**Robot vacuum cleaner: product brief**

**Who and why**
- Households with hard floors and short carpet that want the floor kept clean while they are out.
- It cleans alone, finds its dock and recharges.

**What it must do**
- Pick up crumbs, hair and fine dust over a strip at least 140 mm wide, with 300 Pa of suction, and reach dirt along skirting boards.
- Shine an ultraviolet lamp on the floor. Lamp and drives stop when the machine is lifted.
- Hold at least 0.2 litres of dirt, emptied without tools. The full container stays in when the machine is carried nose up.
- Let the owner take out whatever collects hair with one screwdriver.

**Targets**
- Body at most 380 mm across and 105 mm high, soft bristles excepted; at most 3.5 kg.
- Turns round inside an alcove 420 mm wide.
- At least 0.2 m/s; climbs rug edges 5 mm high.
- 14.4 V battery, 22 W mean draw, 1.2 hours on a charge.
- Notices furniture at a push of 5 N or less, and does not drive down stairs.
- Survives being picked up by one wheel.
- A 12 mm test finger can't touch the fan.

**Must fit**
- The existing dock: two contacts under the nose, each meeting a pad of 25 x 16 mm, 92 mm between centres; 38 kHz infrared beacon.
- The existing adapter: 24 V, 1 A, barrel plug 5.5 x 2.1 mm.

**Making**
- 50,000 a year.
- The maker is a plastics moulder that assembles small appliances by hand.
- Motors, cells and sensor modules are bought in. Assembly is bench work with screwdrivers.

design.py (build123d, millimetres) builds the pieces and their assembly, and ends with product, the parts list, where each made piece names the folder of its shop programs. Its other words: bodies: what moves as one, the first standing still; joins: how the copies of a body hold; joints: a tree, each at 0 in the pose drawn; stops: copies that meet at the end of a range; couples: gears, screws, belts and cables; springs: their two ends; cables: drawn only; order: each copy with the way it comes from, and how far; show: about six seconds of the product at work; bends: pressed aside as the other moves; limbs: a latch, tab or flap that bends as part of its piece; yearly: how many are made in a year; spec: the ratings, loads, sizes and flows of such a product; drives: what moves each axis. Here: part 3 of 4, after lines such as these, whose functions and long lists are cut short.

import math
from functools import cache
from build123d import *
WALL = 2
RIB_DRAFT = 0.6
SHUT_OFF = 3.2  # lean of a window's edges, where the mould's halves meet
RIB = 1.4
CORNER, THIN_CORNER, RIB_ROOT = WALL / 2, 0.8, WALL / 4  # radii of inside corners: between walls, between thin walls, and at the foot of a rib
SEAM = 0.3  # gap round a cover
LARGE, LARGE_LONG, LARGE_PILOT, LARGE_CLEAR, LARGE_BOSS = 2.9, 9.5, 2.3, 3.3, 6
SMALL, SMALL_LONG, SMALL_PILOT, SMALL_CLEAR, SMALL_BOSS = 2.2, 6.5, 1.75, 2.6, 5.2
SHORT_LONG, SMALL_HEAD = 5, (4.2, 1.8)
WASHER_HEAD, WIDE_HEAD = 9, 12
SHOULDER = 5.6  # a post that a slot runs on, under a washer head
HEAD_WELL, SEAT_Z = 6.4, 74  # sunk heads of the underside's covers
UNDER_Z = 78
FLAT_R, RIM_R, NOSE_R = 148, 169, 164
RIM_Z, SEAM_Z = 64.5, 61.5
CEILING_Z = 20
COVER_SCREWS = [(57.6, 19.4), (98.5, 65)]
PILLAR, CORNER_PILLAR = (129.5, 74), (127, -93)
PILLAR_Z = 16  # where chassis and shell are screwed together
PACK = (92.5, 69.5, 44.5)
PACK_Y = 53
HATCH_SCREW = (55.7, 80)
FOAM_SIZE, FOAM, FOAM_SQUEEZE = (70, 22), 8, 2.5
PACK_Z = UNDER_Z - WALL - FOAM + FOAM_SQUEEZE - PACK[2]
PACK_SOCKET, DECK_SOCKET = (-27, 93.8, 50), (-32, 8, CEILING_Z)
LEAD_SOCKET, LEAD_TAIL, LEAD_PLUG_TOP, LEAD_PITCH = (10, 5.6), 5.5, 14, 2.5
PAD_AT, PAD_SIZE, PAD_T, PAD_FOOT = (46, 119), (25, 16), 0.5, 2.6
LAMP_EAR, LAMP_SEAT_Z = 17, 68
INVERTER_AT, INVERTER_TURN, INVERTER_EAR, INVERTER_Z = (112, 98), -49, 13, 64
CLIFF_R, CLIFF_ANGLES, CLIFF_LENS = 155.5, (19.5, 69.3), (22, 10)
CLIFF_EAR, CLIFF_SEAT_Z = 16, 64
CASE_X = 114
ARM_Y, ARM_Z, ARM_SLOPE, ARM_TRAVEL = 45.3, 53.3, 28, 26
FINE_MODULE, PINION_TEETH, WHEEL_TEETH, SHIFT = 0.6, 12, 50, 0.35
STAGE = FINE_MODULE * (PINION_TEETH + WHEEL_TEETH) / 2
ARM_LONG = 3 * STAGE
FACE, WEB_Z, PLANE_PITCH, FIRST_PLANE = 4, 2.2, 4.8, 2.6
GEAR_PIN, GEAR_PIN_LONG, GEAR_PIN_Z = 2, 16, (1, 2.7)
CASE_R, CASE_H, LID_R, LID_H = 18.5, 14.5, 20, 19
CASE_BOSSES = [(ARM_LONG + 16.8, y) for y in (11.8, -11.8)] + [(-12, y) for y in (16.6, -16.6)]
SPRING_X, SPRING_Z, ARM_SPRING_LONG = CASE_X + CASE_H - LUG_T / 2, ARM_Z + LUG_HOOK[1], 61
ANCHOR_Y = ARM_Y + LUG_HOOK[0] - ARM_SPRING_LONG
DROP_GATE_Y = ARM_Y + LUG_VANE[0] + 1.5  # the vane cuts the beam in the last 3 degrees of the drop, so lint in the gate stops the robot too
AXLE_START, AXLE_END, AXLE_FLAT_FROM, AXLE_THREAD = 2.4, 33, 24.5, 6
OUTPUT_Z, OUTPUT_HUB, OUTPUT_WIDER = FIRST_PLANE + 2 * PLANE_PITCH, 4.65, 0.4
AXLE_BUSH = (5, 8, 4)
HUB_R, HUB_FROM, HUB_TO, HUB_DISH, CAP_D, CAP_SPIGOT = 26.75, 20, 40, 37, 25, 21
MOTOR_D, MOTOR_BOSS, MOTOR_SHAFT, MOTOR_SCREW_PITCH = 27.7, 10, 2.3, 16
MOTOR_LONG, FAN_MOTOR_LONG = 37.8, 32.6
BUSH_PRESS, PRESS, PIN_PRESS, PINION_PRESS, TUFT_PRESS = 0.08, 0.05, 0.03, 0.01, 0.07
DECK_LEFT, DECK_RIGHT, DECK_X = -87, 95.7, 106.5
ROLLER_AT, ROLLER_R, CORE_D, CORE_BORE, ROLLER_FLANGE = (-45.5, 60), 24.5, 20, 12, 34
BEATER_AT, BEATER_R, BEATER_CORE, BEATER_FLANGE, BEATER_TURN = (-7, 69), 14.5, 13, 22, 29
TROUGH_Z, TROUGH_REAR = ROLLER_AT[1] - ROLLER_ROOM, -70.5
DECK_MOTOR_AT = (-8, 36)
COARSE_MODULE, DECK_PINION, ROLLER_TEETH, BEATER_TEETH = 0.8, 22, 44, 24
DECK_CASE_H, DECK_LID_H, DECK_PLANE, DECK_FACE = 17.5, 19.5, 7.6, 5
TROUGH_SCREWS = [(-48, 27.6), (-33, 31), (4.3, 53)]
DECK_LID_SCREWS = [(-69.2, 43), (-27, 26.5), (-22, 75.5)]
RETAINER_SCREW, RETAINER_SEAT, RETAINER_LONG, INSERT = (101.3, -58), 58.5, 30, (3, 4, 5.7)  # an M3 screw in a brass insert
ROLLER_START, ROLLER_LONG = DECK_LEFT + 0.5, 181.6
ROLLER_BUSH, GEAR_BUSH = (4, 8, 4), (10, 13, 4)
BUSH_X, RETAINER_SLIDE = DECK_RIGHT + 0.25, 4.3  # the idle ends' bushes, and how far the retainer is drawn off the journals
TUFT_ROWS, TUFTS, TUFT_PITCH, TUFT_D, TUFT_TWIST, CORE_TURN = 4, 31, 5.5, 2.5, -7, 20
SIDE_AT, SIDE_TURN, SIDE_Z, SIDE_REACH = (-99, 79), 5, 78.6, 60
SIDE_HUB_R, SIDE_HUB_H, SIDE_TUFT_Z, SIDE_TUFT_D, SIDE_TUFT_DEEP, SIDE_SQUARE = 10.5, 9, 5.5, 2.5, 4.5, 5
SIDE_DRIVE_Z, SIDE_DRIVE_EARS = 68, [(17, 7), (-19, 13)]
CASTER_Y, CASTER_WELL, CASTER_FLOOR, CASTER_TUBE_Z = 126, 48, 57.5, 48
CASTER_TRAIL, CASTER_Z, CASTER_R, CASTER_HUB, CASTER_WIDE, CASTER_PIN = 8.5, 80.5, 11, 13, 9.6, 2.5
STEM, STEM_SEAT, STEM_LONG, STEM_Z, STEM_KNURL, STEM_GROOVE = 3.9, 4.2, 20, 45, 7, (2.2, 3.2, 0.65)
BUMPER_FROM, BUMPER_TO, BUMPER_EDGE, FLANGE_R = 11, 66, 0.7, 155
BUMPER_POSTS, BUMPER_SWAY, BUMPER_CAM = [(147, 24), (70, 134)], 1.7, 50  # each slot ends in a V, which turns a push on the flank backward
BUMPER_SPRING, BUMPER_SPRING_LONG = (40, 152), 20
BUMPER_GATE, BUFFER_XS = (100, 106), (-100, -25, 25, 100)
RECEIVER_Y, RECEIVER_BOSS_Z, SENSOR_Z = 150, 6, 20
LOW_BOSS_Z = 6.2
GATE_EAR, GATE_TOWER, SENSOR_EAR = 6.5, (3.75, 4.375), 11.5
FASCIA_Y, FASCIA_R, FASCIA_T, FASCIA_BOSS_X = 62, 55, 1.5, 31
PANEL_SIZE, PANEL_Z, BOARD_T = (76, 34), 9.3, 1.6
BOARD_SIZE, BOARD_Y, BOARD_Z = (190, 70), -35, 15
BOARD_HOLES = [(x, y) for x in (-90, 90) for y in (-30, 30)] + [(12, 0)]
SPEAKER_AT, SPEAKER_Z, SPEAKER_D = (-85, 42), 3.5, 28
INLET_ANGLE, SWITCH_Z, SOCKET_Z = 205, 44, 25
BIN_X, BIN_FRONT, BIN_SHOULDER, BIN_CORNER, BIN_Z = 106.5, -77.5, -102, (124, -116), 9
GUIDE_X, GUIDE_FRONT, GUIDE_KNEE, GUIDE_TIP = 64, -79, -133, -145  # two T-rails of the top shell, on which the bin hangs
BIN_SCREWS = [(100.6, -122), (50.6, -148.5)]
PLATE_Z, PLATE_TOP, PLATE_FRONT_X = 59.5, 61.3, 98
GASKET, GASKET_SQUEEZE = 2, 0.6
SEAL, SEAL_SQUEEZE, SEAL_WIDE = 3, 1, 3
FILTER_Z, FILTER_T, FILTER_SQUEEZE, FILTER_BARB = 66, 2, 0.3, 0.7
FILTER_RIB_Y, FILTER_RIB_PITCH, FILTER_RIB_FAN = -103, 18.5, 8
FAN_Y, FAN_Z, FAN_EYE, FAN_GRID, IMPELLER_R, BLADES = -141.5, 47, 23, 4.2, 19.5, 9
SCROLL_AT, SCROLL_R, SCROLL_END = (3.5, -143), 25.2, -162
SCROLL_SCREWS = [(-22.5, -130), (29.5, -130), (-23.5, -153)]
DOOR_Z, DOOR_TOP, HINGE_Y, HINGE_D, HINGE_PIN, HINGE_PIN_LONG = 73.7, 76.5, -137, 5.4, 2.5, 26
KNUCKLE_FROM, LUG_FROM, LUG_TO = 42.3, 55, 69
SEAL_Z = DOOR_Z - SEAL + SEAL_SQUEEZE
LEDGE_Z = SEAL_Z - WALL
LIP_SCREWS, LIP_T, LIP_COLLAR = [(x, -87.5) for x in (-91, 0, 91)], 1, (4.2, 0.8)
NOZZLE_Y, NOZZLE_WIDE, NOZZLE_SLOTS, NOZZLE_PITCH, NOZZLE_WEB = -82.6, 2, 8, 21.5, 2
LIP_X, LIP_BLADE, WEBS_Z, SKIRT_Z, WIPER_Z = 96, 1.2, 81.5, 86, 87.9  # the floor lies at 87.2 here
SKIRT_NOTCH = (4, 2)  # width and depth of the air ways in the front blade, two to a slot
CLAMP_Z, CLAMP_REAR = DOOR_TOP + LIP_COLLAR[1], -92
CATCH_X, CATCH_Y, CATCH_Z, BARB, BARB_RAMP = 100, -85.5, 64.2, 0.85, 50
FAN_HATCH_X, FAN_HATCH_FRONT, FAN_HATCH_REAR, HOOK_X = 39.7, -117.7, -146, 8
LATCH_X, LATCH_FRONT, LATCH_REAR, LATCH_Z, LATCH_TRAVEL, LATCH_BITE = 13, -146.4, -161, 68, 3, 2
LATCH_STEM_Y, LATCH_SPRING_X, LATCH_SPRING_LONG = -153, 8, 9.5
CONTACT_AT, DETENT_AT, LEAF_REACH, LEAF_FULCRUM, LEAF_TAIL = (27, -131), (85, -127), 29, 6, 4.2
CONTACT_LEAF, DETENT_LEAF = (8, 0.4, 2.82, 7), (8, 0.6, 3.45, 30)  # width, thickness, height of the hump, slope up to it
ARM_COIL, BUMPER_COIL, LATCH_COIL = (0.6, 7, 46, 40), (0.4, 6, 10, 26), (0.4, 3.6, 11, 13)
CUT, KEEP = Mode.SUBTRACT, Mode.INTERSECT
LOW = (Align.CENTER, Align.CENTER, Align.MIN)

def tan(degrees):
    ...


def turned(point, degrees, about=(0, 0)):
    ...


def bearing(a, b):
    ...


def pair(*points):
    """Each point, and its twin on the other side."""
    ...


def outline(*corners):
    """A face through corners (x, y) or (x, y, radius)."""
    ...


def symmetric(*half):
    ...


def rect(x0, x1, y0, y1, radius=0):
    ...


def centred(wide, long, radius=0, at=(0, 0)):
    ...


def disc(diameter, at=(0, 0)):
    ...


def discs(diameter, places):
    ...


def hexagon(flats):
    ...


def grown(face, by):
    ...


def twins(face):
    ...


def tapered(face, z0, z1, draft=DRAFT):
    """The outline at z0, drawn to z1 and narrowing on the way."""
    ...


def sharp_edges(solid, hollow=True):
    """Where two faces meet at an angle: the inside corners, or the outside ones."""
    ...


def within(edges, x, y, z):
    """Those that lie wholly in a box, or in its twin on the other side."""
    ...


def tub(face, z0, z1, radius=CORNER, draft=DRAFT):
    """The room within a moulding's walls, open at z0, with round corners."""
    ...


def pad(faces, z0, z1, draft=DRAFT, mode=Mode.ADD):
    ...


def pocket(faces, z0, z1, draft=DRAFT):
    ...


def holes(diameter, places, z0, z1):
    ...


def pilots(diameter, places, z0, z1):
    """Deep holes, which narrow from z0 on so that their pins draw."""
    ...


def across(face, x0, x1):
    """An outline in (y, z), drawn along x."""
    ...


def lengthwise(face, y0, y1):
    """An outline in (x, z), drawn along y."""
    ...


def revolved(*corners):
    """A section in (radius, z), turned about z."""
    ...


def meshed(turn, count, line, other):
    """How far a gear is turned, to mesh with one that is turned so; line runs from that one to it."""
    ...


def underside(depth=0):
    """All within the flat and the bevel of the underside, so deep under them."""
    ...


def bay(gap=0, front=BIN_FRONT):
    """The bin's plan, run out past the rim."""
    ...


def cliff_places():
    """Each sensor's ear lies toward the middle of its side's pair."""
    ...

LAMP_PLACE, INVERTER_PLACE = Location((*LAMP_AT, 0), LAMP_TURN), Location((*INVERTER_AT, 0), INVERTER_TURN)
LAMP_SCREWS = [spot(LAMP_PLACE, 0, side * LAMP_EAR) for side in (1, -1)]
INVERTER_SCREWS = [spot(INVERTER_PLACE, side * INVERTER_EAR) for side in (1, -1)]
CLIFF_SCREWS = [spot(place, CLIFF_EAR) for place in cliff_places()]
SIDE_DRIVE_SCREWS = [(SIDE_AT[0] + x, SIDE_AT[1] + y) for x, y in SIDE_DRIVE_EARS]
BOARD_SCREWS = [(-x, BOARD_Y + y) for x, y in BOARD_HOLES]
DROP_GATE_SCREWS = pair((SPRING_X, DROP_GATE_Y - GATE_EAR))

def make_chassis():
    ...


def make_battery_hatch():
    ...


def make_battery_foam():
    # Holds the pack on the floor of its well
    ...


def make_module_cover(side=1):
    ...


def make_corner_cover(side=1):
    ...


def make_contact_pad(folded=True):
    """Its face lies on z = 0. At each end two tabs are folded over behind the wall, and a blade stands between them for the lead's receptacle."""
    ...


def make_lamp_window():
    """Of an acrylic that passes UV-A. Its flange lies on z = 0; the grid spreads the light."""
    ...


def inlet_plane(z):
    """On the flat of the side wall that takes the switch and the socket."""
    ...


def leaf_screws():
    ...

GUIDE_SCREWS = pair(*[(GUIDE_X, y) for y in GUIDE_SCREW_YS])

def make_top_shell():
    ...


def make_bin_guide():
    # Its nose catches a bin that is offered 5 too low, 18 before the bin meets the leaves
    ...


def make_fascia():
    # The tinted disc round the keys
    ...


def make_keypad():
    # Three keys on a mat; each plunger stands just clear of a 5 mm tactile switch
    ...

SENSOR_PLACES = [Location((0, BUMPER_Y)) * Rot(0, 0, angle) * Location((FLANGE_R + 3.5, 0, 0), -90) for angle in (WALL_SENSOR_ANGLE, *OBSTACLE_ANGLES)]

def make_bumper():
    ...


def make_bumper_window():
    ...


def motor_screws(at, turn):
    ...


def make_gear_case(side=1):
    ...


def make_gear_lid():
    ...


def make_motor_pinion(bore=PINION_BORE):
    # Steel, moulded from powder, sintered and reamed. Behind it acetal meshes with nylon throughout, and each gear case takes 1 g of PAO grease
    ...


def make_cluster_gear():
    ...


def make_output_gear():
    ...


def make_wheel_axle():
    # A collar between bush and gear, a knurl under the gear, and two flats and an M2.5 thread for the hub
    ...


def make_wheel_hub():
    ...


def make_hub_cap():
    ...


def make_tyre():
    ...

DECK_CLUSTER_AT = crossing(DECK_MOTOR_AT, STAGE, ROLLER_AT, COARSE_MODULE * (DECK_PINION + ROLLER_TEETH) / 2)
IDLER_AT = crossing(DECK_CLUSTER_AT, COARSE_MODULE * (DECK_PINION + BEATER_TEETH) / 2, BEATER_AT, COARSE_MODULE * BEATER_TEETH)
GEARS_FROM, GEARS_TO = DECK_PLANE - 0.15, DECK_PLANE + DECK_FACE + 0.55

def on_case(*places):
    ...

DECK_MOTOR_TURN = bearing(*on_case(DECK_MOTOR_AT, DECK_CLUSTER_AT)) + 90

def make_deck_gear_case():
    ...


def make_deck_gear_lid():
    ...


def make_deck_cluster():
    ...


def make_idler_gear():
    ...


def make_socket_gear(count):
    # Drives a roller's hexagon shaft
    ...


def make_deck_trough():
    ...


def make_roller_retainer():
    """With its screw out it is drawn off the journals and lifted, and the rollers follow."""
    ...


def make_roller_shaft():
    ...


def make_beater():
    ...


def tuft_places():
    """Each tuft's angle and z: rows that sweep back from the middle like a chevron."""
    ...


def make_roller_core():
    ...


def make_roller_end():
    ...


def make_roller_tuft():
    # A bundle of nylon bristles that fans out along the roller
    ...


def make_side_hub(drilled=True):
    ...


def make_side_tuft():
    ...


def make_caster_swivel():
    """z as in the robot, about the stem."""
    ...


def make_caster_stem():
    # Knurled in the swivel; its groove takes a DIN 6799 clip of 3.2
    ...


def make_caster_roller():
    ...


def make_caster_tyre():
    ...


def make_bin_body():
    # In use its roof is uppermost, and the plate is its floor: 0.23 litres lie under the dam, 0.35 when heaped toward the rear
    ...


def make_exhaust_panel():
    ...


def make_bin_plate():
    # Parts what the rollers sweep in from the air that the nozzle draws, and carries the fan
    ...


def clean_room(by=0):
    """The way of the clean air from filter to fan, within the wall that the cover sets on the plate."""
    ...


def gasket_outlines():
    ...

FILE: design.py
def seal_outlines():
    return grown(door_opening(), SEAL_WIDE), door_opening()


def foam_ring(outer, inner, thick):
    with BuildPart() as ring:
        pad(outer, 0, thick, 0)
        pocket(inner, 0, thick, 0)
    return ring.part


def make_bin_gasket():
    # Soft open-cell foam between plate and cover
    return foam_ring(*gasket_outlines(), GASKET)


def make_door_seal():
    """Soft open-cell foam under the door's edge."""
    return foam_ring(*seal_outlines(), SEAL)


def filter_outline(by):
    return grown(door_opening(corner=0), by)


def make_filter_frame():
    """A soft tray that seals in the door's opening. In use it hangs over the door, so fine dust drops off it; it is drawn out by two tabs."""
    rim, grid, foot = SEAL_Z - 0.2, FILTER_Z + FILTER_T, FILTER_Z - 0.3
    ribs = [Location((k * FILTER_RIB_PITCH, FILTER_RIB_Y), -k * FILTER_RIB_FAN * (abs(k) < 4)) * centred(2, 70) for k in range(-4, 5)]
    with BuildPart() as frame:
        pad(filter_outline(FILTER_SQUEEZE), LEDGE_Z, rim, 0)
        pad(filter_outline(-0.3), LEDGE_Z, foot)
        barbs = [(filter_outline(FILTER_BARB) & rect(-38, 38, *ends)).face() for ends in ((-120, -108), (-88, -78))]  # they snap behind the ledge
        pad(barbs, LEDGE_Z, LEDGE_Z - 0.7, 0)
        pad(barbs, LEDGE_Z - 0.7, LEDGE_Z - 2.7, 30)
        pocket(filter_outline(-0.6), rim, LEDGE_Z, 35)
        pocket(filter_outline(-1.8), foot, grid, 0)
        pocket(list(filter_outline(-3.8).cut(*ribs).faces()), grid, LEDGE_Z, 0)
        pad([centred(1.8, 10, at=at) for at in pair((4 * FILTER_RIB_PITCH, FILTER_RIB_Y))], LEDGE_Z, DOOR_Z - 0.3)
        pad([centred(8, 1.3, at=at) for at in pair((36, -82.6), (36, -112.9))], foot, PLATE_TOP, RIB_DRAFT)  # feet that keep the air's way open
    return frame.part


def make_filter_media():
    with BuildPart() as media:
        pad(filter_outline(-1.85), FILTER_Z, FILTER_Z + FILTER_T, 0)
    return media.part


def make_fan_scroll():
    # Its wall stands off the impeller's centre, and opens toward the exhaust panel
    floor, front = FAN_Z + WALL, rect(-50, 50, SCROLL_END, -100)
    with BuildPart() as scroll:
        pad([(disc(2 * SCROLL_R + 3.6, SCROLL_AT) & front).face(), *discs(SMALL_BOSS + 0.6, SCROLL_SCREWS)], FAN_Z, PLATE_Z)
        add(tub(disc(2 * SCROLL_R + 0.6, SCROLL_AT), PLATE_Z, floor), mode=CUT)
        pilots(SMALL_PILOT, SCROLL_SCREWS, PLATE_Z, floor)
        holes(MOTOR_BOSS + 0.1, [(0, FAN_Y)], FAN_Z, floor)
        holes(2.8, motor_screws((0, FAN_Y), 0), FAN_Z, floor)
    return scroll.part


def make_impeller():
    # z = 0 at the motor's face; the blades trail as it turns clockwise about z
    back, top = 4.6, PLATE_Z - FAN_Z - 0.6
    with BuildSketch() as blade:
        with BuildLine():
            arc = ThreePointArc((9, 0), turned((14, 0), 20), turned((IMPELLER_R - 0.9, 0), 48))
            offset(arc, 0.6, kind=Kind.ARC)
        make_face()
    with BuildPart() as impeller:
        pad(disc(2 * IMPELLER_R), back, back + 1.3, 0)
        pad(disc(6.2), back, 10)
        pad(disc(6.2), back, 2.6, 0)
        with PolarLocations(0, BLADES):
            pad(blade.face(), back + 1.3, top, RIB_DRAFT)
        holes(MOTOR_SHAFT - PRESS, [(0, 0)], 0, 10)
    return impeller.part


def door_outline():
    return symmetric((104.5, BIN_FRONT - 0.3), (104.5, -91), (98, -91), (98, -106), (93, -116.5), (72.5, -131), (LUG_FROM - SEAM, -131),
                     (LUG_FROM - SEAM, HINGE_Y), (KNUCKLE_FROM, HINGE_Y), (KNUCKLE_FROM, -121), (39, FAN_HATCH_FRONT + 0.7))


def door_opening(front=-81.5, corner=1):
    return symmetric((95, front, corner), (95, -105), (90, -114), (71, -128), (48, -128), (43, -114))


def fan_hatch_outline(gap=0):
    return rect(-FAN_HATCH_X - gap, FAN_HATCH_X + gap, FAN_HATCH_REAR - 1.5 * gap, FAN_HATCH_FRONT + gap, 5 + gap)


def hinge_pin_ways(diameter, x0, x1):
    return [across(disc(diameter, (HINGE_Y, DOOR_TOP)), side * x0, side * x1) for side in (1, -1)]


def make_bin_cover():
    plan, screws = (disc(2 * RIM_R) & bay()).face(), pair(*BIN_SCREWS)
    skin = underside() & tapered(plan, SEAM_Z, UNDER_Z + 1)
    latch_room = rect(-LATCH_X - 0.4, LATCH_X + 0.4, -175, LATCH_FRONT + 0.2)
    knuckles = twins(rect(KNUCKLE_FROM - SEAM, LUG_FROM, HINGE_Y - 5, HINGE_Y + 3.4))
    fingers = twins(rect(96.5, 104.3, -104, -93.5, 1))
    foot = PLATE_TOP + GASKET - GASKET_SQUEEZE
    with BuildPart() as inner:
        pad(clean_room(1.7), UNDER_Z, foot, RIB_DRAFT)
        pocket(clean_room(), foot, UNDER_Z, RIB_DRAFT)
        pad([grown(door_outline(), WALL), *[grown(f, 1.4) for f in fingers]], UNDER_Z, DOOR_Z - WALL, RIB_DRAFT)
        pad(grown(door_opening(), SEAL_WIDE + 1.7), DOOR_Z, LEDGE_Z, RIB_DRAFT)
        pad([grown(k, 1.6) for k in knuckles], UNDER_Z, DOOR_TOP - HINGE_D / 2 - 2.1, 0)
        pad(fan_hatch_outline(1.8), UNDER_Z, UNDER_Z - 2 * WALL, 0)
        pad(grown(latch_room, 1.8), UNDER_Z, LATCH_Z - WALL)
        pad(discs(9.8, screws), UNDER_Z, SEAM_Z)
        pad(twins(rect(CATCH_X - 1.5, CATCH_X, CATCH_Y - 5, CATCH_Y + 3.6)), DOOR_Z - WALL, CATCH_Z, RIB_DRAFT)
        add(underside(0.5) & skin, mode=KEEP)
    with BuildPart() as cover:
        add(skin)
        add(underside(WALL) & tapered(grown(plan, -WALL), SEAM_Z, UNDER_Z), mode=CUT)
        add(inner.part)
        pad(discs(8, screws), SEAM_Z, PLATE_TOP, 0)
        pocket(rect(-PLATE_FRONT_X, PLATE_FRONT_X, BIN_FRONT - 4, BIN_FRONT + 1), SEAM_Z, foot, SHUT_OFF)
        pocket([grown(door_outline(), SEAM + 0.1), *fingers], UNDER_Z + 1, DOOR_Z)
        pocket(grown(door_opening(BIN_FRONT, 0), SEAL_WIDE + 0.2), DOOR_Z, SEAL_Z, 0)
        pocket(door_opening(), SEAL_Z, LEDGE_Z, 0)
        pocket(twins(rect(CATCH_X, CATCH_X + 3.2, CATCH_Y - 4.2, CATCH_Y + 5.6)), DOOR_Z, DOOR_Z - WALL, 0)
        pocket(twins(rect(CATCH_X - 0.6, CATCH_X + 2, CATCH_Y - 4.8, CATCH_Y + 4.8)), DOOR_Z, DOOR_Z - 1.2, 30)  # leads the barbs in
        pocket(knuckles, UNDER_Z, DOOR_TOP - HINGE_D / 2 - 0.4)
        pocket([fan_hatch_outline(SEAM), rect(-FAN_HATCH_X - SEAM, FAN_HATCH_X + SEAM, FAN_HATCH_FRONT - 6, FAN_HATCH_FRONT + 1)], UNDER_Z, UNDER_Z - WALL, 0)
        pocket([rect(-FAN_HATCH_X + 3, FAN_HATCH_X - 3, FAN_HATCH_REAR + 3, FAN_HATCH_FRONT - 2), rect(-HOOK_X - 0.4, HOOK_X + 0.4, FAN_HATCH_FRONT - 3, FAN_HATCH_FRONT + 0.3)],
               UNDER_Z, LEDGE_Z - 0.1, 0)
        pocket(rect(-HOOK_X - 0.4, HOOK_X + 0.4, FAN_HATCH_FRONT - 1, FAN_HATCH_FRONT + 1), UNDER_Z, SEAL_Z, 0)
        pocket(latch_room, UNDER_Z, LATCH_Z)
        pocket(centred(SHOULDER + 0.5, SHOULDER + LATCH_TRAVEL, 0.5, (0, LATCH_STEM_Y - LATCH_TRAVEL / 2)), LATCH_Z, LATCH_Z - WALL, 0)
        spring_end = LATCH_FRONT - 1.6 - LATCH_SPRING_LONG
        pad([centred(4.4, 1.6, at=at) for at in pair((LATCH_SPRING_X, spring_end - 0.77))], LATCH_Z, LATCH_Z + 6)
        pocket(discs(HEAD_WELL + 0.4, screws), UNDER_Z, PLATE_TOP + WALL)
        holes(LARGE_CLEAR, screws, PLATE_TOP, PLATE_TOP + WALL)
        lug = symmetric((HINGE_D / 2 + 0.15, DOOR_TOP - 6), (HINGE_D / 2, DOOR_TOP + HINGE_D / 2, HINGE_D / 2 - 0.1)).translate((HINGE_Y, 0))
        for end in twins(rect(LUG_FROM, LUG_TO, -150, -120)):
            add((across(lug, -80, 80) & tapered(end, DOOR_TOP - 6, 90)) - underside(0.5))
        add([tapered(base, DOOR_TOP - 8, DOOR_TOP - 1.7, 10) - underside(0.5) for base in twins(rect(LUG_FROM, LUG_TO + 3, HINGE_Y - 6, HINGE_Y + 2, 2))])
        add(hinge_pin_ways(HINGE_PIN - PIN_PRESS, LUG_FROM - 0.1, LUG_TO + 1), mode=CUT)

        # round roots of its flanks and of the clean air's wall
        corners, heights = [e for e in sharp_edges(cover.part) if e.length > 6], (SEAM_Z - 1, UNDER_Z - WALL)
        flanks = within(corners, (BIN_X - 2.5, BIN_CORNER[0]), (BIN_CORNER[1], BIN_FRONT - 1), heights)
        wall = within(corners, (LATCH_X + 4, KNUCKLE_FROM + 0.2), (-RIM_R, HINGE_Y + 8), (SEAM_Z, UNDER_Z - 3))
        front = within(corners, (95, 97), (BIN_FRONT - 2.5, BIN_FRONT - 1.5), heights)
        fillet(flanks + wall + front, RIB_ROOT)
    return cover.part


def catch_windows():
    """Over each barb, so that the mould can form the ramp that lets it go."""
    foot, rise = CATCH_Z - 0.1, 3 / tan(BARB_RAMP)
    window = tapered(rect(CATCH_X - BARB - 0.2, CATCH_X - 0.1, CATCH_Y - 3.7, CATCH_Y + 3.7), foot - 2, DOOR_TOP + 2, -SHUT_OFF)
    window &= lengthwise(outline((CATCH_X - 3, foot - rise), (CATCH_X + 3, foot + rise), (CATCH_X + 3, 90), (CATCH_X - 3, 90)), -100, -70)
    return [window, window.mirror(Plane.YZ)]


def nozzle_slots():
    return [centred(NOZZLE_PITCH - NOZZLE_WEB, NOZZLE_WIDE, at=((k - (NOZZLE_SLOTS - 1) / 2) * NOZZLE_PITCH, NOZZLE_Y)) for k in range(NOZZLE_SLOTS)]


def make_bin_door():
    tip = PLATE_TOP + 0.3
    leg = outline((CATCH_X - BARB, DOOR_Z), (CATCH_X + 1.75, DOOR_Z), (CATCH_X + 1.1, tip), (CATCH_X, tip), (CATCH_X - BARB, CATCH_Z - 1.1))
    bead = (grown(door_opening(), 2.4) - grown(door_opening(), 0.6)) & rect(-120, 120, -150, -92.5)
    (first, y), (last, _) = LIP_SCREWS[0], LIP_SCREWS[-1]
    with BuildPart() as door:
        pad(door_outline(), DOOR_Z, DOOR_TOP, 0)
        pad([bead.face(), *twins(rect(CATCH_X + 1.4, 104.2, -90.5, -80, 1))], DOOR_TOP, DOOR_TOP + 1.3, 10)
        pad(twins(rect(KNUCKLE_FROM, LUG_FROM - SEAM, HINGE_Y, -124)), DOOR_TOP, DOOR_TOP + 1.3, 0)
        add(hinge_pin_ways(HINGE_D, KNUCKLE_FROM, LUG_FROM - SEAM))
        add(hinge_pin_ways(HINGE_PIN + 0.2, KNUCKLE_FROM, LUG_FROM), mode=CUT)
        # the nozzle's slots, the lip's bosses with collars for its clamp, and a curb that keeps the dust from the slots
        pocket(nozzle_slots(), DOOR_TOP, DOOR_Z, 0)
        pad([*discs(SMALL_BOSS - 0.2, LIP_SCREWS), rect(first, last, y - RIB / 2, y + RIB / 2)], DOOR_Z, LEDGE_Z + 1.3)
        pad(discs(LIP_COLLAR[0], LIP_SCREWS), DOOR_TOP, CLAMP_Z, 0)
        holes(SMALL_PILOT + 0.05, LIP_SCREWS, CLAMP_Z, LEDGE_Z + 2.4)
        for face in twins(leg):  # snap legs
            add(lengthwise(face, -100, -70) & tapered(centred(220, 7, at=(0, CATCH_Y)), DOOR_Z, 55, RIB_DRAFT))
        add(catch_windows(), mode=CUT)
    return door.part

def make_lip():
    """The nozzle: its rear blade wipes the floor, and the fan's air comes in under the front one, whose notches stay open when it sinks to the floor."""
    top, lean = DOOR_TOP + LIP_T, 0.1
    rear, front = NOZZLE_Y - NOZZLE_WIDE / 2, NOZZLE_Y + NOZZLE_WIDE / 2
    section = outline((-91.5, DOOR_TOP), (BIN_FRONT - 1, DOOR_TOP), (BIN_FRONT - 1, top), (front + LIP_BLADE, top), (front + LIP_BLADE - lean, SKIRT_Z), (front + lean, SKIRT_Z),
                      (front, WEBS_Z), (rear, WEBS_Z), (rear - lean, WIPER_Z), (rear - LIP_BLADE + 1.2 * lean, WIPER_Z), (rear - LIP_BLADE, top), (-91.5, top))
    with BuildPart() as lip:
        add(across(section, -LIP_X, LIP_X))
        pocket(nozzle_slots(), DOOR_TOP, WEBS_Z, RIB_DRAFT)
        notches = [centred(SKIRT_NOTCH[0], 2 * LIP_BLADE, at=(slot.center().X + side * NOZZLE_PITCH / 4, front + LIP_BLADE / 2)) for slot in nozzle_slots() for side in (1, -1)]
        pocket(notches, SKIRT_Z, SKIRT_Z - SKIRT_NOTCH[1])
        holes(LIP_COLLAR[0] + 0.2, LIP_SCREWS, DOOR_TOP, top)
    return lip.part


def make_lip_clamp():
    with BuildPart() as clamp:
        pad(rect(-LIP_X - 0.5, LIP_X + 0.5, CLAMP_REAR, NOZZLE_Y - NOZZLE_WIDE / 2 - LIP_BLADE - 0.1, 2.5), CLAMP_Z, CLAMP_Z + WALL, 5)
        holes(SMALL_CLEAR, LIP_SCREWS, CLAMP_Z, CLAMP_Z + WALL)
    return clamp.part


def hook_flanks():
    """The flanks of the fan hatch's hook, along which the mould's halves shut."""
    return tapered(rect(-HOOK_X, HOOK_X, FAN_HATCH_FRONT - 5, FAN_HATCH_FRONT + 8), UNDER_Z - WALL, LEDGE_Z - 1.8, SHUT_OFF)


def make_fan_hatch():
    inside, front, under = UNDER_Z - WALL, FAN_HATCH_FRONT + 0.15, LEDGE_Z - 0.15
    hook = outline((front - 1.9, inside), (front - 1.8, under - 1.65), (front + 2.6, under - 1.65), (front + 2.6, under - 0.55), (front + 1.4, under), (front - 0.07, under), (front - 0.15, inside))
    with BuildPart() as hatch:
        pad(fan_hatch_outline(), inside, UNDER_Z)
        pocket(rect(-6, 6, FAN_HATCH_REAR, FAN_HATCH_REAR + LATCH_BITE + 0.4), UNDER_Z, UNDER_Z - 1, 0)
        add(across(hook, -30, 30) & hook_flanks())
    return hatch.part


def latch_relief():
    """Under the latch's nose, so that the mould can form it."""
    foot, nose = LATCH_Z + 0.1, UNDER_Z - 0.9
    return tapered(rect(-6.3, 6.3, LATCH_FRONT - 2, LATCH_FRONT + 10), foot, nose, SHUT_OFF) & tapered(rect(-LATCH_X, LATCH_X, LATCH_FRONT - 0.3, LATCH_FRONT + 12), foot, nose, RIB_DRAFT)


def make_hatch_latch():
    top, body = UNDER_Z + 0.3, rect(-LATCH_X, LATCH_X, LATCH_REAR, LATCH_FRONT, 0.8)
    with BuildPart() as latch:
        pad(body, LATCH_Z + 0.1, top)
        pad(rect(-5.6, 5.6, LATCH_FRONT - 1, FAN_HATCH_REAR + LATCH_BITE), UNDER_Z - 0.9, top, 0)
        add(latch_relief(), mode=CUT)
        pocket(rect(-LATCH_X + 1.6, LATCH_X - 1.6, LATCH_REAR + 1.6, LATCH_FRONT - 1.55), LATCH_Z + 0.1, top - WALL)
        # stem and spring channels
        pad(disc(SHOULDER + 0.2, (0, LATCH_STEM_Y)), top - WALL, LATCH_Z - WALL - 0.2, RIB_DRAFT)
        pilots(LARGE_PILOT, [(0, LATCH_STEM_Y)], LATCH_Z - WALL - 0.2, top - WALL)
        pad([rect(x - 0.6, x + 0.6, LATCH_REAR + 6.6, LATCH_FRONT - 1) for x in (LATCH_SPRING_X, -LATCH_SPRING_X)], top - WALL, LATCH_Z + LATCH_COIL[1] + 0.4)
        pad([rect(x - 0.6, x + 0.6, LATCH_REAR + 1, LATCH_FRONT - 1) for x in (LATCH_SPRING_X - 3.1, 3.1 - LATCH_SPRING_X)], top - WALL, LATCH_Z + 0.1, RIB_DRAFT)
        grips = [centred(11, 1, at=(0, LATCH_FRONT - y)) for y in (2.4, 4.8, 7.2)] + [outline((-5, -156), (0, -158.2), (5, -156), (5, -157.2), (0, -159.4), (-5, -157.2))]
        pocket(grips, top, top - 0.5, 0)
    return latch.part


def leaf_line(wide, thick, high, slope):
    """Where a leaf's top face starts to rise, how high its two slopes would meet, and the radius of its bends."""
    radius = 6 * thick
    peak = high + (radius + thick) * (math.cos(math.radians(45 - slope) / 2) / math.cos(math.radians(45 + slope) / 2) - 1)
    return LEAF_REACH - (peak - thick) / tan(slope), peak, radius


def make_leaf(wide, thick, high, slope):
    # A spring strip with its screw hole on the origin, a hump at its end, and a tail of 45 degrees
    foot, peak, radius = leaf_line(wide, thick, high, slope)
    tip = (LEAF_REACH + LEAF_TAIL, peak - LEAF_TAIL)
    crest = turned((LEAF_REACH, peak - thick / math.cos(math.radians(45 + slope) / 2)), (slope - 45) / 2, (LEAF_REACH, peak))
    section = outline((-4, thick), (foot, thick, radius), (LEAF_REACH, peak, radius + thick), tip, turned((tip[0], tip[1] - thick), -45, tip),
                      (*crest, radius), (foot + thick * tan(slope / 2), 0, radius + thick), (-4, 0))
    with BuildPart() as leaf:
        add(lengthwise(section, -wide / 2, wide / 2))
        holes(SMALL_CLEAR, [(0, 0)], 0, thick)
    return leaf.part


def make_coil(coil, long):
    wire, outside = coil[:2]
    with BuildPart() as spring:
        with BuildSketch():
            Circle(outside / 2)
            Circle(outside / 2 - wire, mode=CUT)
        extrude(amount=long)
    return spring.part


def make_board(size, screws):
    with BuildPart() as board:
        with BuildSketch():
            RectangleRounded(*size, 3)
            with Locations(*screws):
                Circle(1.35, mode=CUT)
        extrude(amount=BOARD_T)
    return board.part


def make_main_board():
    return make_board(BOARD_SIZE, BOARD_HOLES)


def make_panel_board():
    return make_board(PANEL_SIZE, pair((FASCIA_BOSS_X, 0)))



def make_screw(shank, long, head, high, point=True):
    """A pan head with a cross recess."""
    r, tip = shank / 2, 0.8 * shank if point else 0.3
    with BuildPart() as screw:
        crown = [(head / 2, 0.7), (2.7, 0.7), (2.6, high, 1.2)] if head >= WASHER_HEAD else [(head / 2, high, 0.5 * high)]
        add(revolved((0, -long), (0.1 * shank if point else r - 0.3, -long), (r, tip - long), (r, 0), (head / 2, 0), *crown, (0, high)))
        pocket([centred(shank, 0.22 * shank), centred(0.22 * shank, shank)], high, 0.45 * high, 0)
    return screw.part


def make_pin(diameter, long):
    """ISO 2338."""
    with BuildPart() as pin:
        Cylinder(diameter / 2, long, align=LOW)
        chamfer(pin.edges().filter_by(GeomType.CIRCLE), diameter / 10)
    return pin.part


def make_bush(bore, outside, long):
    with BuildPart() as bush:
        Cylinder(outside / 2, long, align=LOW)
        Cylinder(bore / 2, long, align=LOW, mode=CUT)
        chamfer(bush.edges().filter_by(GeomType.CIRCLE), 0.2)
    return bush.part


def make_insert():
    thread, outside, long = INSERT
    with BuildPart() as insert:
        pad(disc(outside), 0, -long, 0)
        holes(thread, [(0, 0)], 0, -long)
    return insert.part


def make_clip():
    """DIN 6799, 3.2."""
    with BuildPart() as clip:
        with BuildSketch():
            Circle(3.5)
            Circle(1.6, mode=CUT)
            Polygon((0, -1.3), (4, -1.9), (4, 1.9), (0, 1.3), align=None, mode=CUT)
        extrude(amount=0.6)
    return clip.part


def make_motor(long, tabs, through=False):
    """Its front lies on z = 0, and its two M2.5 threads on x."""
    with BuildPart() as motor:
        add(revolved((0, 2), (MOTOR_BOSS / 2, 2), (MOTOR_BOSS / 2, 0), (MOTOR_D / 2, 0, 0.9), (MOTOR_D / 2, 5.5 - long), (MOTOR_D / 2 - 0.5, 5.5 - long),
                     (MOTOR_D / 2 - 0.5, -long), (MOTOR_BOSS / 2, -long), (MOTOR_BOSS / 2, -long - 2), (0, -long - 2)))
        holes(MOTOR_SHAFT + 0.04, [(0, 0)], 2, -long - 2 if through else -3)
        holes(2.5, motor_screws((0, 0), 0), 0, -6)
        pad([centred(0.4, 2.8, at=at) for at in pair((9, 0))], -long, -long - tabs, 0)
    return motor.part


def make_motor_shaft(front, rear):
    with BuildPart() as shaft:
        pad(disc(MOTOR_SHAFT), -rear, front, 0)
        chamfer(shaft.edges().group_by(Axis.Z)[-1], 0.2)
    return shaft.part


def make_encoder_board():
    """Soldered on the motor's terminals; two Hall switches read the magnet."""
    z = -MOTOR_LONG - 2
    with BuildPart() as board:
        pad(disc(26), z, z - 1.2, 0)
        holes(5, [(0, 0)], z, z - 1.2)
        pocket([centred(0.5, 2.9, at=at) for at in pair((9, 0))], z, z - 1.2, 0)
        pad([Rot(0, 0, angle) * centred(1.6, 4, at=(8.6, 0)) for angle in (45, 135)], z - 1.2, z - 5, 0)
        pad(centred(12, 3.6, at=(0, -9.5)), z - 1.2, z - 6, 0)
    return board.part


def make_encoder_magnet():
    with BuildPart() as magnet:
        pad(disc(14), -MOTOR_LONG - 4, -MOTOR_LONG - 7, 0)
        holes(MOTOR_SHAFT - 0.04, [(0, 0)], -MOTOR_LONG - 4, -MOTOR_LONG - 7)
    return magnet.part


SIDE_MOTOR_PLACE = Location((6, 28, -9), 12)


def make_side_drive():
    """A worm gear motor; z = 0 is the face of its ears, and its shaft stands on the origin."""
    with BuildPart() as drive:
        pad([disc(18), disc(27, (-2, 18)), centred(14, 18, at=(0, 9))], 3.5, -14, 0)
        pad([*discs(7, SIDE_DRIVE_EARS), outline((0, 4), (17, 3.5), (17, 10.5), (0, 16)), outline((-5, 8), (-19, 9.5), (-19, 16.5), (-5, 22))], 0, -2, 0)
        holes(SMALL_CLEAR, SIDE_DRIVE_EARS, 0, -2)
        with Locations(SIDE_MOTOR_PLACE):
            add([across(disc(24.4), 0, 31), across(disc(8), 31, 33)])
        holes(6.1, [(0, 0)], 5, -10)
    return drive.part


def make_side_drive_shaft():
    top = SIDE_Z + SIDE_HUB_H - 4 - SIDE_DRIVE_Z
    with BuildPart() as shaft:
        pad(disc(6), -9.9, top - 5.5, 0)
        pad(centred(SIDE_SQUARE, SIDE_SQUARE, 1), top - 5.5, top, 0)
        holes(2.5, [(0, 0)], top, top - 7)
    return shaft.part


def make_battery():
    """Twelve cells in a sleeve."""
    with BuildPart() as pack:
        pad(centred(PACK[0], PACK[1], 11), 0, PACK[2], 0)
        fillet(pack.edges().group_by(Axis.Z)[0] + pack.edges().group_by(Axis.Z)[-1], 1.5)
    return pack.part


def make_light_gate():
    with BuildPart() as gate:
        pad([centred(12.5, 6), centred(5.6, 10, 2.7, (0, 2 - GATE_EAR))], 0, 2, 0)
        pad([centred(GATE_TOWER[0], 6, at=at) for at in pair((GATE_TOWER[1], 0))], 2, 10.5, 0)
        holes(SMALL_CLEAR, [(0, -GATE_EAR)], 0, 2)
    return gate.part


def make_cliff_sensor():
    long, wide = CLIFF_LENS
    with BuildPart() as sensor:
        pad(centred(long, wide, 3), -6, 6.8, 0)
        pad(rect(0, CLIFF_EAR + 3, -3, 3, 2.9), 0, -2, 0)
        holes(SMALL_CLEAR, [(CLIFF_EAR, 0)], 0, -2)
        pocket([centred(8, 6, 2, at) for at in pair((5, 0))], 6.8, 6.3, 0)
    return sensor.part


def make_distance_sensor():
    with BuildPart() as sensor:
        pad(centred(15, 7, 1), 0, 13, 0)
        pad(rect(0, SENSOR_EAR + 3, -3, 3, 2.9), 0, 2, 0)
        holes(SMALL_CLEAR, [(SENSOR_EAR, 0)], 0, 2)
        add([lengthwise(disc(4.5, (x, 8.5)), 3, 4.5) for x in (-4, 4)])
    return sensor.part


def make_dock_receiver():
    """Its dome stands behind the bumper's window."""
    with BuildPart() as receiver:
        add(revolved((0, 0), (7.5, 0), (7.5, 2), (5.5, 2), (5.5, 13.5, 3), (0, 13.5)))
        pad(rect(0, SENSOR_EAR + 3, -3, 3, 2.9), 0, 2, 0)
        holes(SMALL_CLEAR, [(SENSOR_EAR, 0)], 0, 2)
    return receiver.part


def make_reflector():
    """z = 0 is the face of its ears."""
    top = UNDER_Z - WALL - 1.5 - LAMP_SEAT_Z
    with BuildPart() as reflector:
        pad(centred(38, 26, 7), top, -8, 8)
        pad(centred(7, 2 * LAMP_EAR + 7, 3.4), 0, -2, 0)
        pocket(centred(35, 23, 5.5), top, -6.5, 8)
        holes(SMALL_CLEAR, [(0, LAMP_EAR), (0, -LAMP_EAR)], 0, -2)
        add(across(disc(4.95, (0, -1)), -20, 20), mode=CUT)
    return reflector.part


def make_lamp():
    with BuildPart() as lamp:
        add(across(disc(5), -20, 20))
        fillet(lamp.edges().filter_by(GeomType.CIRCLE), 1)
    return lamp.part


def make_inverter():
    with BuildPart() as inverter:
        pad(centred(2 * INVERTER_EAR + 7, 16, 1), 0, -BOARD_T, 0)
        holes(SMALL_CLEAR, pair((INVERTER_EAR, 0)), 0, -BOARD_T)
        pad([centred(11, 12, 1, (-2.5, 0)), disc(5, (6.5, 4)), centred(4, 5, at=(6.5, -4))], -BOARD_T, -11, 0)
    return inverter.part


def make_speaker():
    with BuildPart() as speaker:
        add(revolved((0, 1), (11.5, 0.6), (12, 0), (SPEAKER_D / 2, 0), (SPEAKER_D / 2, 1.6), (11, 3.2), (6.75, 3.2), (6.75, 5), (0, 5)))
    return speaker.part


def make_switch_housing():
    with BuildPart() as housing:
        pad(centred(15, 10.5, 1), 0, 1.5, 0)
        pad(centred(13.2, 8.2), 0, -10.5, 0)
        add([lengthwise(face, -1.9, 1.9) for face in twins(outline((6.55, -WALL - 0.05), (7.3, -WALL - 0.4), (6.55, -6.8)))])
        pocket(centred(11.2, 6.8), 1.5, -5, 0)
        add(lengthwise(disc(1.3, (0, 0.75)), -3.85, 3.85), mode=CUT)
        pad([centred(0.8, 2.8, at=(x, 0)) for x in (0, 5)], -10.5, -16.5, 0)
    return housing.part


def make_switch_rocker():
    with BuildPart() as rocker:
        shape = disc(10.9) & outline((0, 1.05), (5.5, 2.1), (5.5, -2), (-5.5, -2), (-5.5, 2.1))
        add(lengthwise(Pos(0, 0.75) * Rot(0, 0, 11) * shape, -3.25, 3.25))
        add(lengthwise(disc(1.2, (0, 0.75)), -3.8, 3.8))
    return rocker.part


def make_socket():
    """For a 5.5 x 2.1 barrel plug."""
    with BuildPart() as socket:
        pad((disc(12) & centred(14, 11)).face(), 0, -14, 0)
        pad(disc(13.8), 0, 2, 0)
        holes(6.3, [(0, 0)], 2, -8)
        pad(disc(2), -8, 1, 0)
        pad([centred(2.2, 0.4, at=(0, y)) for y in (-4, 0, 4)], -14, -18.5, 0)
    return socket.part


def make_lead_socket():
    """Snaps into a wall, whose face is z = 0."""
    half = LEAD_SOCKET[0] / 2
    with BuildPart() as socket:
        pad(centred(*LEAD_SOCKET), -LEAD_TAIL, 9, 0)
        pad(centred(LEAD_SOCKET[0] + 3, LEAD_SOCKET[1] + 1.4), 0, 1.2, 0)
        add([lengthwise(face, -1.5, 1.5) for face in twins(outline((half - 0.05, -WALL - 0.05), (half + 0.7, -WALL - 0.4), (half - 0.05, 0.3 - LEAD_TAIL)))])
        pocket(lead_plug_outline(), 9, 2, 0)
    return socket.part


def lead_plug_outline():
    """One cut corner keys it."""
    return outline((-4.2, -2.1), (4.2, -2.1), (4.2, 1), (3.1, 2.1), (-4.2, 2.1))


def make_lead_plug():
    with BuildPart() as plug:
        pad(grown(lead_plug_outline(), 0.01), 2, 9, 0)
        pad(centred(*LEAD_SOCKET), 9, LEAD_PLUG_TOP, 0)
    return plug.part


def make_socket_nut():
    with BuildPart() as nut:
        pad(hexagon(14), -WALL, -WALL - 4.3, 0)
        holes(12, [(0, 0)], -WALL, -WALL - 4.3)
    return nut.part


# Places

SIDES = {"left": 1, "right": -1}
FLIP = Rot(0, 180, 0)
ARMS = [Plane((side * CASE_X, ARM_Y, ARM_Z), x_dir=(0, *turned((-1, 0), -ARM_SLOPE)), z_dir=(side, 0, 0)).location for side in SIDES.values()]
ARM_TURNS = [0]
for _ in range(3):
    ARM_TURNS.append(meshed(ARM_TURNS[-1], PINION_TEETH, 0, WHEEL_TEETH))
WHEELS = [arm * Location((ARM_LONG, 0, 0), ARM_TURNS[3]) for arm in ARMS]

DECK_CASE = Plane((DECK_LEFT, 0, 0), x_dir=(0, -1, 0), z_dir=(-1, 0, 0)).location
DECK_AXES = dict(zip(("motor", "cluster", "idler", "beater", "roller"), on_case(DECK_MOTOR_AT, DECK_CLUSTER_AT, IDLER_AT, BEATER_AT, ROLLER_AT)))
DECK_TURNS = {"beater": 180 - BEATER_TURN}
for one, count, other, other_count in (("beater", BEATER_TEETH, "idler", BEATER_TEETH), ("idler", BEATER_TEETH, "cluster", DECK_PINION),
                                       ("cluster", DECK_PINION, "roller", ROLLER_TEETH), ("cluster", WHEEL_TEETH, "motor", PINION_TEETH)):
    DECK_TURNS[other] = meshed(DECK_TURNS[one], count, bearing(DECK_AXES[one], DECK_AXES[other]), other_count) % 360
ROLLER, BEATER = [Plane((ROLLER_START, *at), x_dir=(0, 1, 0), z_dir=(1, 0, 0)).location * Rot(0, 0, 180 - DECK_TURNS[name]) for name, at in (("roller", ROLLER_AT), ("beater", BEATER_AT))]
DECK_MOTOR = DECK_CASE * Location((*DECK_AXES["motor"], 0), DECK_MOTOR_TURN)
CORE = ROLLER * Rot(0, 0, CORE_TURN - 180 + DECK_TURNS["roller"])
TUFT_PLACES = [CORE * Location((0, 0, z), angle) for angle, z in tuft_places()]

SIDE_HUB = Location((*SIDE_AT, SIDE_Z), SIDE_TURN)
SIDE_TUFTS = [SIDE_HUB * Rot(0, 0, 90 * k) for k in range(4)]
CASTER_AXLE = Location((-CASTER_TRAIL, CASTER_Y, CASTER_Z), (90, 0, 0))
FAN = Location((0, FAN_Y, FAN_Z))

ARM_SPRINGS = [(Vector(x, y, SPRING_Z), Vector(x, y + ARM_SPRING_LONG, SPRING_Z)) for x, y in pair((SPRING_X, ANCHOR_Y))]
BUMPER_SPRINGS = [(Vector(x, y - BUMPER_SPRING_LONG, BUMPER_FROM + 1), Vector(x, y, BUMPER_FROM + 1)) for x, y in pair(BUMPER_SPRING)]
LATCH_SPRINGS = [(Vector(x, y - LATCH_SPRING_LONG, LATCH_Z + LATCH_COIL[1] / 2), Vector(x, y, LATCH_Z + LATCH_COIL[1] / 2)) for x, y in pair((LATCH_SPRING_X, LATCH_FRONT - 1.6))]


def between(ends):
    return Plane(ends[0], z_dir=ends[1] - ends[0]).location


def upright(places, z, frame=Location()):
    """Screws whose heads lie toward +z."""
    return [frame * Pos(x, y, z) for x, y in places]


def hanging(places, z):
    """Screws whose heads lie toward -z."""
    return [Pos(x, y, z) * FLIP for x, y in places]


def deck_gear(name, z):
    return DECK_CASE * Location((*DECK_AXES[name], z), DECK_TURNS[name])


if __name__ == "__main__":
    large, small = make_screw(LARGE, LARGE_LONG, 5.5, 2.4), make_screw(SMALL, SMALL_LONG, *SMALL_HEAD)
    short, washered = make_screw(SMALL, SHORT_LONG, *SMALL_HEAD), make_screw(LARGE, LARGE_LONG, WASHER_HEAD, 2.3)
    motor_screw, hub_screw = make_screw(2.5, 5, 5, 2.1, False), make_screw(2.5, 6, 5, 2.1, False)
    wide_washered, guide, distance_sensor = make_screw(LARGE, LARGE_LONG, WIDE_HEAD, 2.3), make_bin_guide(), make_distance_sensor()
    contact_pad, cliff_sensor, light_gate, foam = make_contact_pad(), make_cliff_sensor(), make_light_gate(), make_battery_foam()
    gear_lid, pinion, cluster, output_gear = make_gear_lid(), make_motor_pinion(), make_cluster_gear(), make_output_gear()
    axle, hub, cap, tyre = make_wheel_axle(), make_wheel_hub(), make_hub_cap(), make_tyre()
    wheel_motor, wheel_motor_shaft = make_motor(MOTOR_LONG, 4, True), make_motor_shaft(9, MOTOR_LONG + 7)
    encoder_board, encoder_magnet = make_encoder_board(), make_encoder_magnet()
    gear_pin, hinge_pin = make_pin(GEAR_PIN, GEAR_PIN_LONG), make_pin(HINGE_PIN, HINGE_PIN_LONG)
    axle_bush, roller_bush, gear_bush = make_bush(*AXLE_BUSH), make_bush(*ROLLER_BUSH), make_bush(*GEAR_BUSH)
    roller_shaft, roller_end, roller_tuft, side_tuft = make_roller_shaft(), make_roller_end(), make_roller_tuft(), make_side_tuft()
    contact_leaf, detent_leaf = make_leaf(*CONTACT_LEAF), make_leaf(*DETENT_LEAF)
    arm_spring, bumper_spring, latch_spring = make_coil(ARM_COIL, ARM_SPRING_LONG), make_coil(BUMPER_COIL, BUMPER_SPRING_LONG), make_coil(LATCH_COIL, LATCH_SPRING_LONG)
    lead_socket, lead_plug = make_lead_socket(), make_lead_plug()
    here = Location()
    assembly = Compound(children=[
        here * make_top_shell(),  # Top shell-1
        Pos(0, FASCIA_Y) * make_fascia(),  # Fascia-1
        Pos(0, FASCIA_Y) * make_keypad(),  # Keypad-1
        Pos(0, FASCIA_Y, PANEL_Z + BOARD_T) * FLIP * make_panel_board(),  # Panel board-1
        *[at * small for at in upright(pair((FASCIA_BOSS_X, FASCIA_Y)), PANEL_Z + BOARD_T)],  # Panel screw
        Pos(*SPEAKER_AT, SPEAKER_Z) * make_speaker(),  # Speaker-1
        inlet_plane(SWITCH_Z).location * make_switch_housing(),  # Main switch-1
        inlet_plane(SWITCH_Z).location * make_switch_rocker(),  # Main switch rocker-1
        inlet_plane(SOCKET_Z).location * make_socket(),  # Charge socket-1
        inlet_plane(SOCKET_Z).location * make_socket_nut(),  # Charge socket nut-1
        *[Location((*at, LOW_BOSS_Z), -90) * contact_leaf for at in leaf_screws()[:2]],  # Contact leaf
        *[Location((*at, LOW_BOSS_Z), -90) * detent_leaf for at in leaf_screws()[2:]],  # Detent leaf
        *[at * short for at in upright(leaf_screws()[:2], LOW_BOSS_Z + CONTACT_LEAF[1]) + upright(leaf_screws()[2:], LOW_BOSS_Z + DETENT_LEAF[1])],  # Leaf screw
        *[Pos(x, 0) * guide for x in (GUIDE_X, -GUIDE_X)],  # Bin guide
        *[at * small for at in upright(GUIDE_SCREWS, LOW_BOSS_Z + 1.8)],  # Guide screw
        *[Pos(*at, LOW_BOSS_Z) * light_gate for at in pair(BUMPER_GATE)],  # Bumper light gate
        *[at * small for at in upright(pair((BUMPER_GATE[0], BUMPER_GATE[1] - GATE_EAR)), LOW_BOSS_Z + 2)],  # Bumper gate screw
        here * make_bumper(),  # Bumper-1
        here * make_bumper_window(),  # Bumper window-1
        *[between(ends) * bumper_spring for ends in BUMPER_SPRINGS],  # Bumper spring
        *[at * wide_washered for at in upright(pair(*BUMPER_POSTS), BUMPER_FROM + WALL + 0.25)],  # Bumper screw
        Pos(0, RECEIVER_Y, BUMPER_FROM + WALL) * make_dock_receiver(),  # Dock receiver-1
        SENSOR_PLACES[0] * Pos(0, 0, SENSOR_Z) * distance_sensor,  # Wall sensor-1
        *[place * Pos(0, 0, SENSOR_Z) * distance_sensor for place in SENSOR_PLACES[1:]],  # Obstacle sensor
        *[at * small for at in (Pos(SENSOR_EAR, RECEIVER_Y, BUMPER_FROM + WALL + 2), *[place * Pos(SENSOR_EAR, 0, SENSOR_Z + 2) for place in SENSOR_PLACES])],  # Sensor screw

        here * make_chassis(),  # Chassis-1
        *[at * large for at in upright(pair(PILLAR, CORNER_PILLAR), PILLAR_Z + WALL)],  # Body screw
        here * make_corner_cover(1),  # Left corner cover-1
        here * make_corner_cover(-1),  # Right corner cover-1
        here * make_module_cover(1),  # Left module cover-1
        here * make_module_cover(-1),  # Right module cover-1
        *[at * large for at in upright(pair(*COVER_SCREWS), SEAT_Z + 1.4)],  # Cover screw
        *[Pos(*at) * lead_socket for at in (PACK_SOCKET, DECK_SOCKET)],  # Lead socket
        *[Pos(*at) * lead_plug for at in (PACK_SOCKET, DECK_SOCKET)],  # Lead plug
        Pos(0, PACK_Y, PACK_Z) * make_battery(),  # Battery-1
        Pos(0, PACK_Y - 14, UNDER_Z - WALL - FOAM) * foam,  # Battery foam-1
        here * make_battery_hatch(),  # Battery hatch-1
        *[at * large for at in upright(pair(HATCH_SCREW), SEAT_Z + 1.4)],  # Hatch screw
        *[Pos(*at, UNDER_Z) * contact_pad for at in pair(PAD_AT)],  # Charging pad
        Pos(0, BOARD_Y, BOARD_Z) * FLIP * make_main_board(),  # Main board-1
        *[at * small for at in hanging(BOARD_SCREWS, BOARD_Z - BOARD_T)],  # Board screw
        *[at * Pos(0, 0, CLIFF_SEAT_Z) * cliff_sensor for at in cliff_places()],  # Cliff sensor
        *[at * small for at in hanging(CLIFF_SCREWS, CLIFF_SEAT_Z - 2)],  # Cliff sensor screw
        *[Pos(*at, CEILING_Z - WALL - 2) * light_gate for at in pair((SPRING_X, DROP_GATE_Y))],  # Wheel drop light gate
        *[at * small for at in hanging(DROP_GATE_SCREWS, CEILING_Z - WALL - 2)],  # Drop gate screw
        LAMP_PLACE * Pos(0, 0, UNDER_Z - WALL) * make_lamp_window(),  # Lamp window-1
        LAMP_PLACE * Pos(0, 0, LAMP_SEAT_Z) * make_reflector(),  # Lamp reflector-1
        LAMP_PLACE * Pos(0, 0, LAMP_SEAT_Z - 1) * make_lamp(),  # UV lamp-1
        INVERTER_PLACE * Pos(0, 0, INVERTER_Z) * make_inverter(),  # Lamp inverter-1
        *[at * small for at in hanging(LAMP_SCREWS, LAMP_SEAT_Z - 2) + hanging(INVERTER_SCREWS, INVERTER_Z - BOARD_T)],  # Lamp screw

        Pos(0, CASTER_Y) * make_caster_swivel(),  # Caster swivel-1
        Pos(0, CASTER_Y, STEM_Z) * make_caster_stem(),  # Caster stem-1
        Pos(0, CASTER_Y, STEM_Z + STEM_GROOVE[0] + 0.02) * make_clip(),  # Caster clip-1
        CASTER_AXLE * Pos(0, 0, -9) * make_pin(CASTER_PIN, 18),  # Caster pin-1
        CASTER_AXLE * make_caster_roller(),  # Caster roller-1
        CASTER_AXLE * make_caster_tyre(),  # Caster tyre-1

        Pos(*SIDE_AT, SIDE_DRIVE_Z) * make_side_drive(),  # Side brush gear motor-1
        Location((*SIDE_AT, SIDE_DRIVE_Z), SIDE_TURN) * make_side_drive_shaft(),  # Side brush gear motor shaft-1
        *[at * small for at in hanging(SIDE_DRIVE_SCREWS, SIDE_DRIVE_Z - 2)],  # Side drive screw
        SIDE_HUB * make_side_hub(),  # Side brush hub-1
        *[at * side_tuft for at in SIDE_TUFTS],  # Side brush tuft
        SIDE_HUB * Pos(0, 0, SIDE_HUB_H - 2.4) * hub_screw,  # Side brush screw-1

        ARMS[0] * make_gear_case(1),  # Left gear case-1
        ARMS[1] * make_gear_case(-1),  # Right gear case-1
        *[arm * gear_lid for arm in ARMS],  # Gear lid
        *[at * small for arm in ARMS for at in upright(CASE_BOSSES, CASE_H + WALL, arm)],  # Gear lid screw
        *[arm * Rot(0, 0, 90) * wheel_motor for arm in ARMS],  # Wheel motor
        *[arm * wheel_motor_shaft for arm in ARMS],  # Wheel motor shaft
        *[at * motor_screw for arm in ARMS for at in upright(motor_screws((0, 0), 90), WALL, arm)],  # Wheel motor screw
        *[arm * Rot(0, 0, 90) * encoder_board for arm in ARMS],  # Wheel encoder board
        *[arm * encoder_magnet for arm in ARMS],  # Wheel encoder magnet
        *[at * pinion for at in (*[arm * Pos(0, 0, FIRST_PLANE - 0.3) for arm in ARMS], deck_gear("motor", FIRST_PLANE - 0.3))],  # Motor pinion
        *[arm * Pos(k * STAGE, 0, GEAR_PIN_Z[k - 1]) * gear_pin for arm in ARMS for k in (1, 2)],  # Gear pin
        *[arm * Location((STAGE, 0, FIRST_PLANE), ARM_TURNS[1]) * cluster for arm in ARMS],  # Cluster gear
        *[arm * Location((2 * STAGE, 0, FIRST_PLANE + PLANE_PITCH), ARM_TURNS[2]) * cluster for arm in ARMS],  # Second cluster gear
        *[arm * Pos(ARM_LONG, 0, z) * axle_bush for arm in ARMS for z in (WALL, LID_H - WALL)],  # Axle bush
        *[wheel * Pos(0, 0, OUTPUT_Z) * output_gear for wheel in WHEELS],  # Output gear
        *[wheel * axle for wheel in WHEELS],  # Wheel axle
        *[wheel * hub for wheel in WHEELS],  # Wheel hub
        *[wheel * tyre for wheel in WHEELS],  # Tyre
        *[wheel * Pos(0, 0, AXLE_END + WALL) * hub_screw for wheel in WHEELS],  # Hub screw
        *[wheel * Pos(0, 0, HUB_DISH) * cap for wheel in WHEELS],  # Hub cap
        *[between(ends) * arm_spring for ends in ARM_SPRINGS],  # Suspension spring

        here * make_deck_trough(),  # Deck trough-1
        Pos(*RETAINER_SCREW, TROUGH_Z) * make_insert(),  # Retainer insert-1
        DECK_CASE * make_deck_gear_case(),  # Deck gear case-1
        DECK_CASE * make_deck_gear_lid(),  # Deck gear lid-1
        *[at * small for at in upright(on_case(*TROUGH_SCREWS), WALL, DECK_CASE)],  # Trough screw
        *[at * small for at in upright(on_case(*DECK_LID_SCREWS), DECK_LID_H, DECK_CASE)],  # Deck lid screw
        DECK_MOTOR * make_motor(MOTOR_LONG, 5),  # Roller motor-1
        DECK_MOTOR * make_motor_shaft(9, 2.9),  # Roller motor shaft-1
        *[at * motor_screw for at in upright(motor_screws((0, 0), 0), WALL, DECK_MOTOR)],  # Roller motor screw
        *[deck_gear(name, GEAR_PIN_Z[0]) * gear_pin for name in ("cluster", "idler")],  # Deck gear pin
        *[deck_gear(name, GEARS_FROM - GEAR_BUSH[2]) * gear_bush for name in ("roller", "beater")],  # Deck gear bush
        *[deck_gear(name, GEARS_TO) * roller_bush for name in ("roller", "beater")],  # Deck lid bush
        deck_gear("cluster", FIRST_PLANE) * make_deck_cluster(),  # Deck cluster gear-1

        deck_gear("idler", DECK_PLANE) * make_idler_gear(),  # Idler gear-1
        deck_gear("roller", DECK_PLANE) * make_socket_gear(ROLLER_TEETH),  # Roller gear-1
        deck_gear("beater", DECK_PLANE) * make_socket_gear(BEATER_TEETH),  # Beater gear-1
        *[at * roller_shaft for at in (ROLLER, BEATER)],  # Roller shaft
        BEATER * make_beater(),  # Beater-1
        CORE * make_roller_core(),  # Roller core-1
        *[at * roller_end for at in (ROLLER, ROLLER * Pos(0, 0, ROLLER_LONG) * FLIP)],  # Roller end
        *[at * roller_tuft for at in TUFT_PLACES],  # Roller tuft
        here * make_roller_retainer(),  # Roller retainer-1
        *[at * Pos(0, 0, BUSH_X - ROLLER_START) * roller_bush for at in (ROLLER, BEATER)],  # Roller bush
        Pos(*RETAINER_SCREW, RETAINER_SEAT) * make_screw(INSERT[0], RETAINER_LONG, 5.6, 2.4, False),  # Retainer screw-1

        here * make_bin_body(),  # Bin body-1
        *[Location((*at, BIN_Z), 90) * FLIP * contact_pad for at in pair(CONTACT_AT)],  # Bin contact pad
        here * make_exhaust_panel(),  # Exhaust panel-1
        here * make_bin_plate(),  # Bin plate-1
        here * make_fan_scroll(),  # Fan scroll-1
        *[at * small for at in upright(SCROLL_SCREWS, PLATE_TOP)],  # Scroll screw
        FAN * make_motor(FAN_MOTOR_LONG, 2.5),  # Fan motor-1
        FAN * make_motor_shaft(10, 2.9),  # Fan motor shaft-1
        *[at * motor_screw for at in upright(motor_screws((0, 0), 0), WALL, FAN)],  # Fan motor screw
        FAN * make_impeller(),  # Fan impeller-1
        here * make_filter_frame(),  # Filter frame-1
        here * make_filter_media(),  # Filter media-1
        Pos(0, 0, PLATE_TOP) * make_bin_gasket(),  # Bin gasket-1
        here * make_bin_cover(),  # Bin cover-1
        Pos(0, 0, SEAL_Z) * make_door_seal(),  # Door seal-1
        *[at * large for at in upright(pair(*BIN_SCREWS), PLATE_TOP + WALL)],  # Bin screw
        here * make_fan_hatch(),  # Fan hatch-1
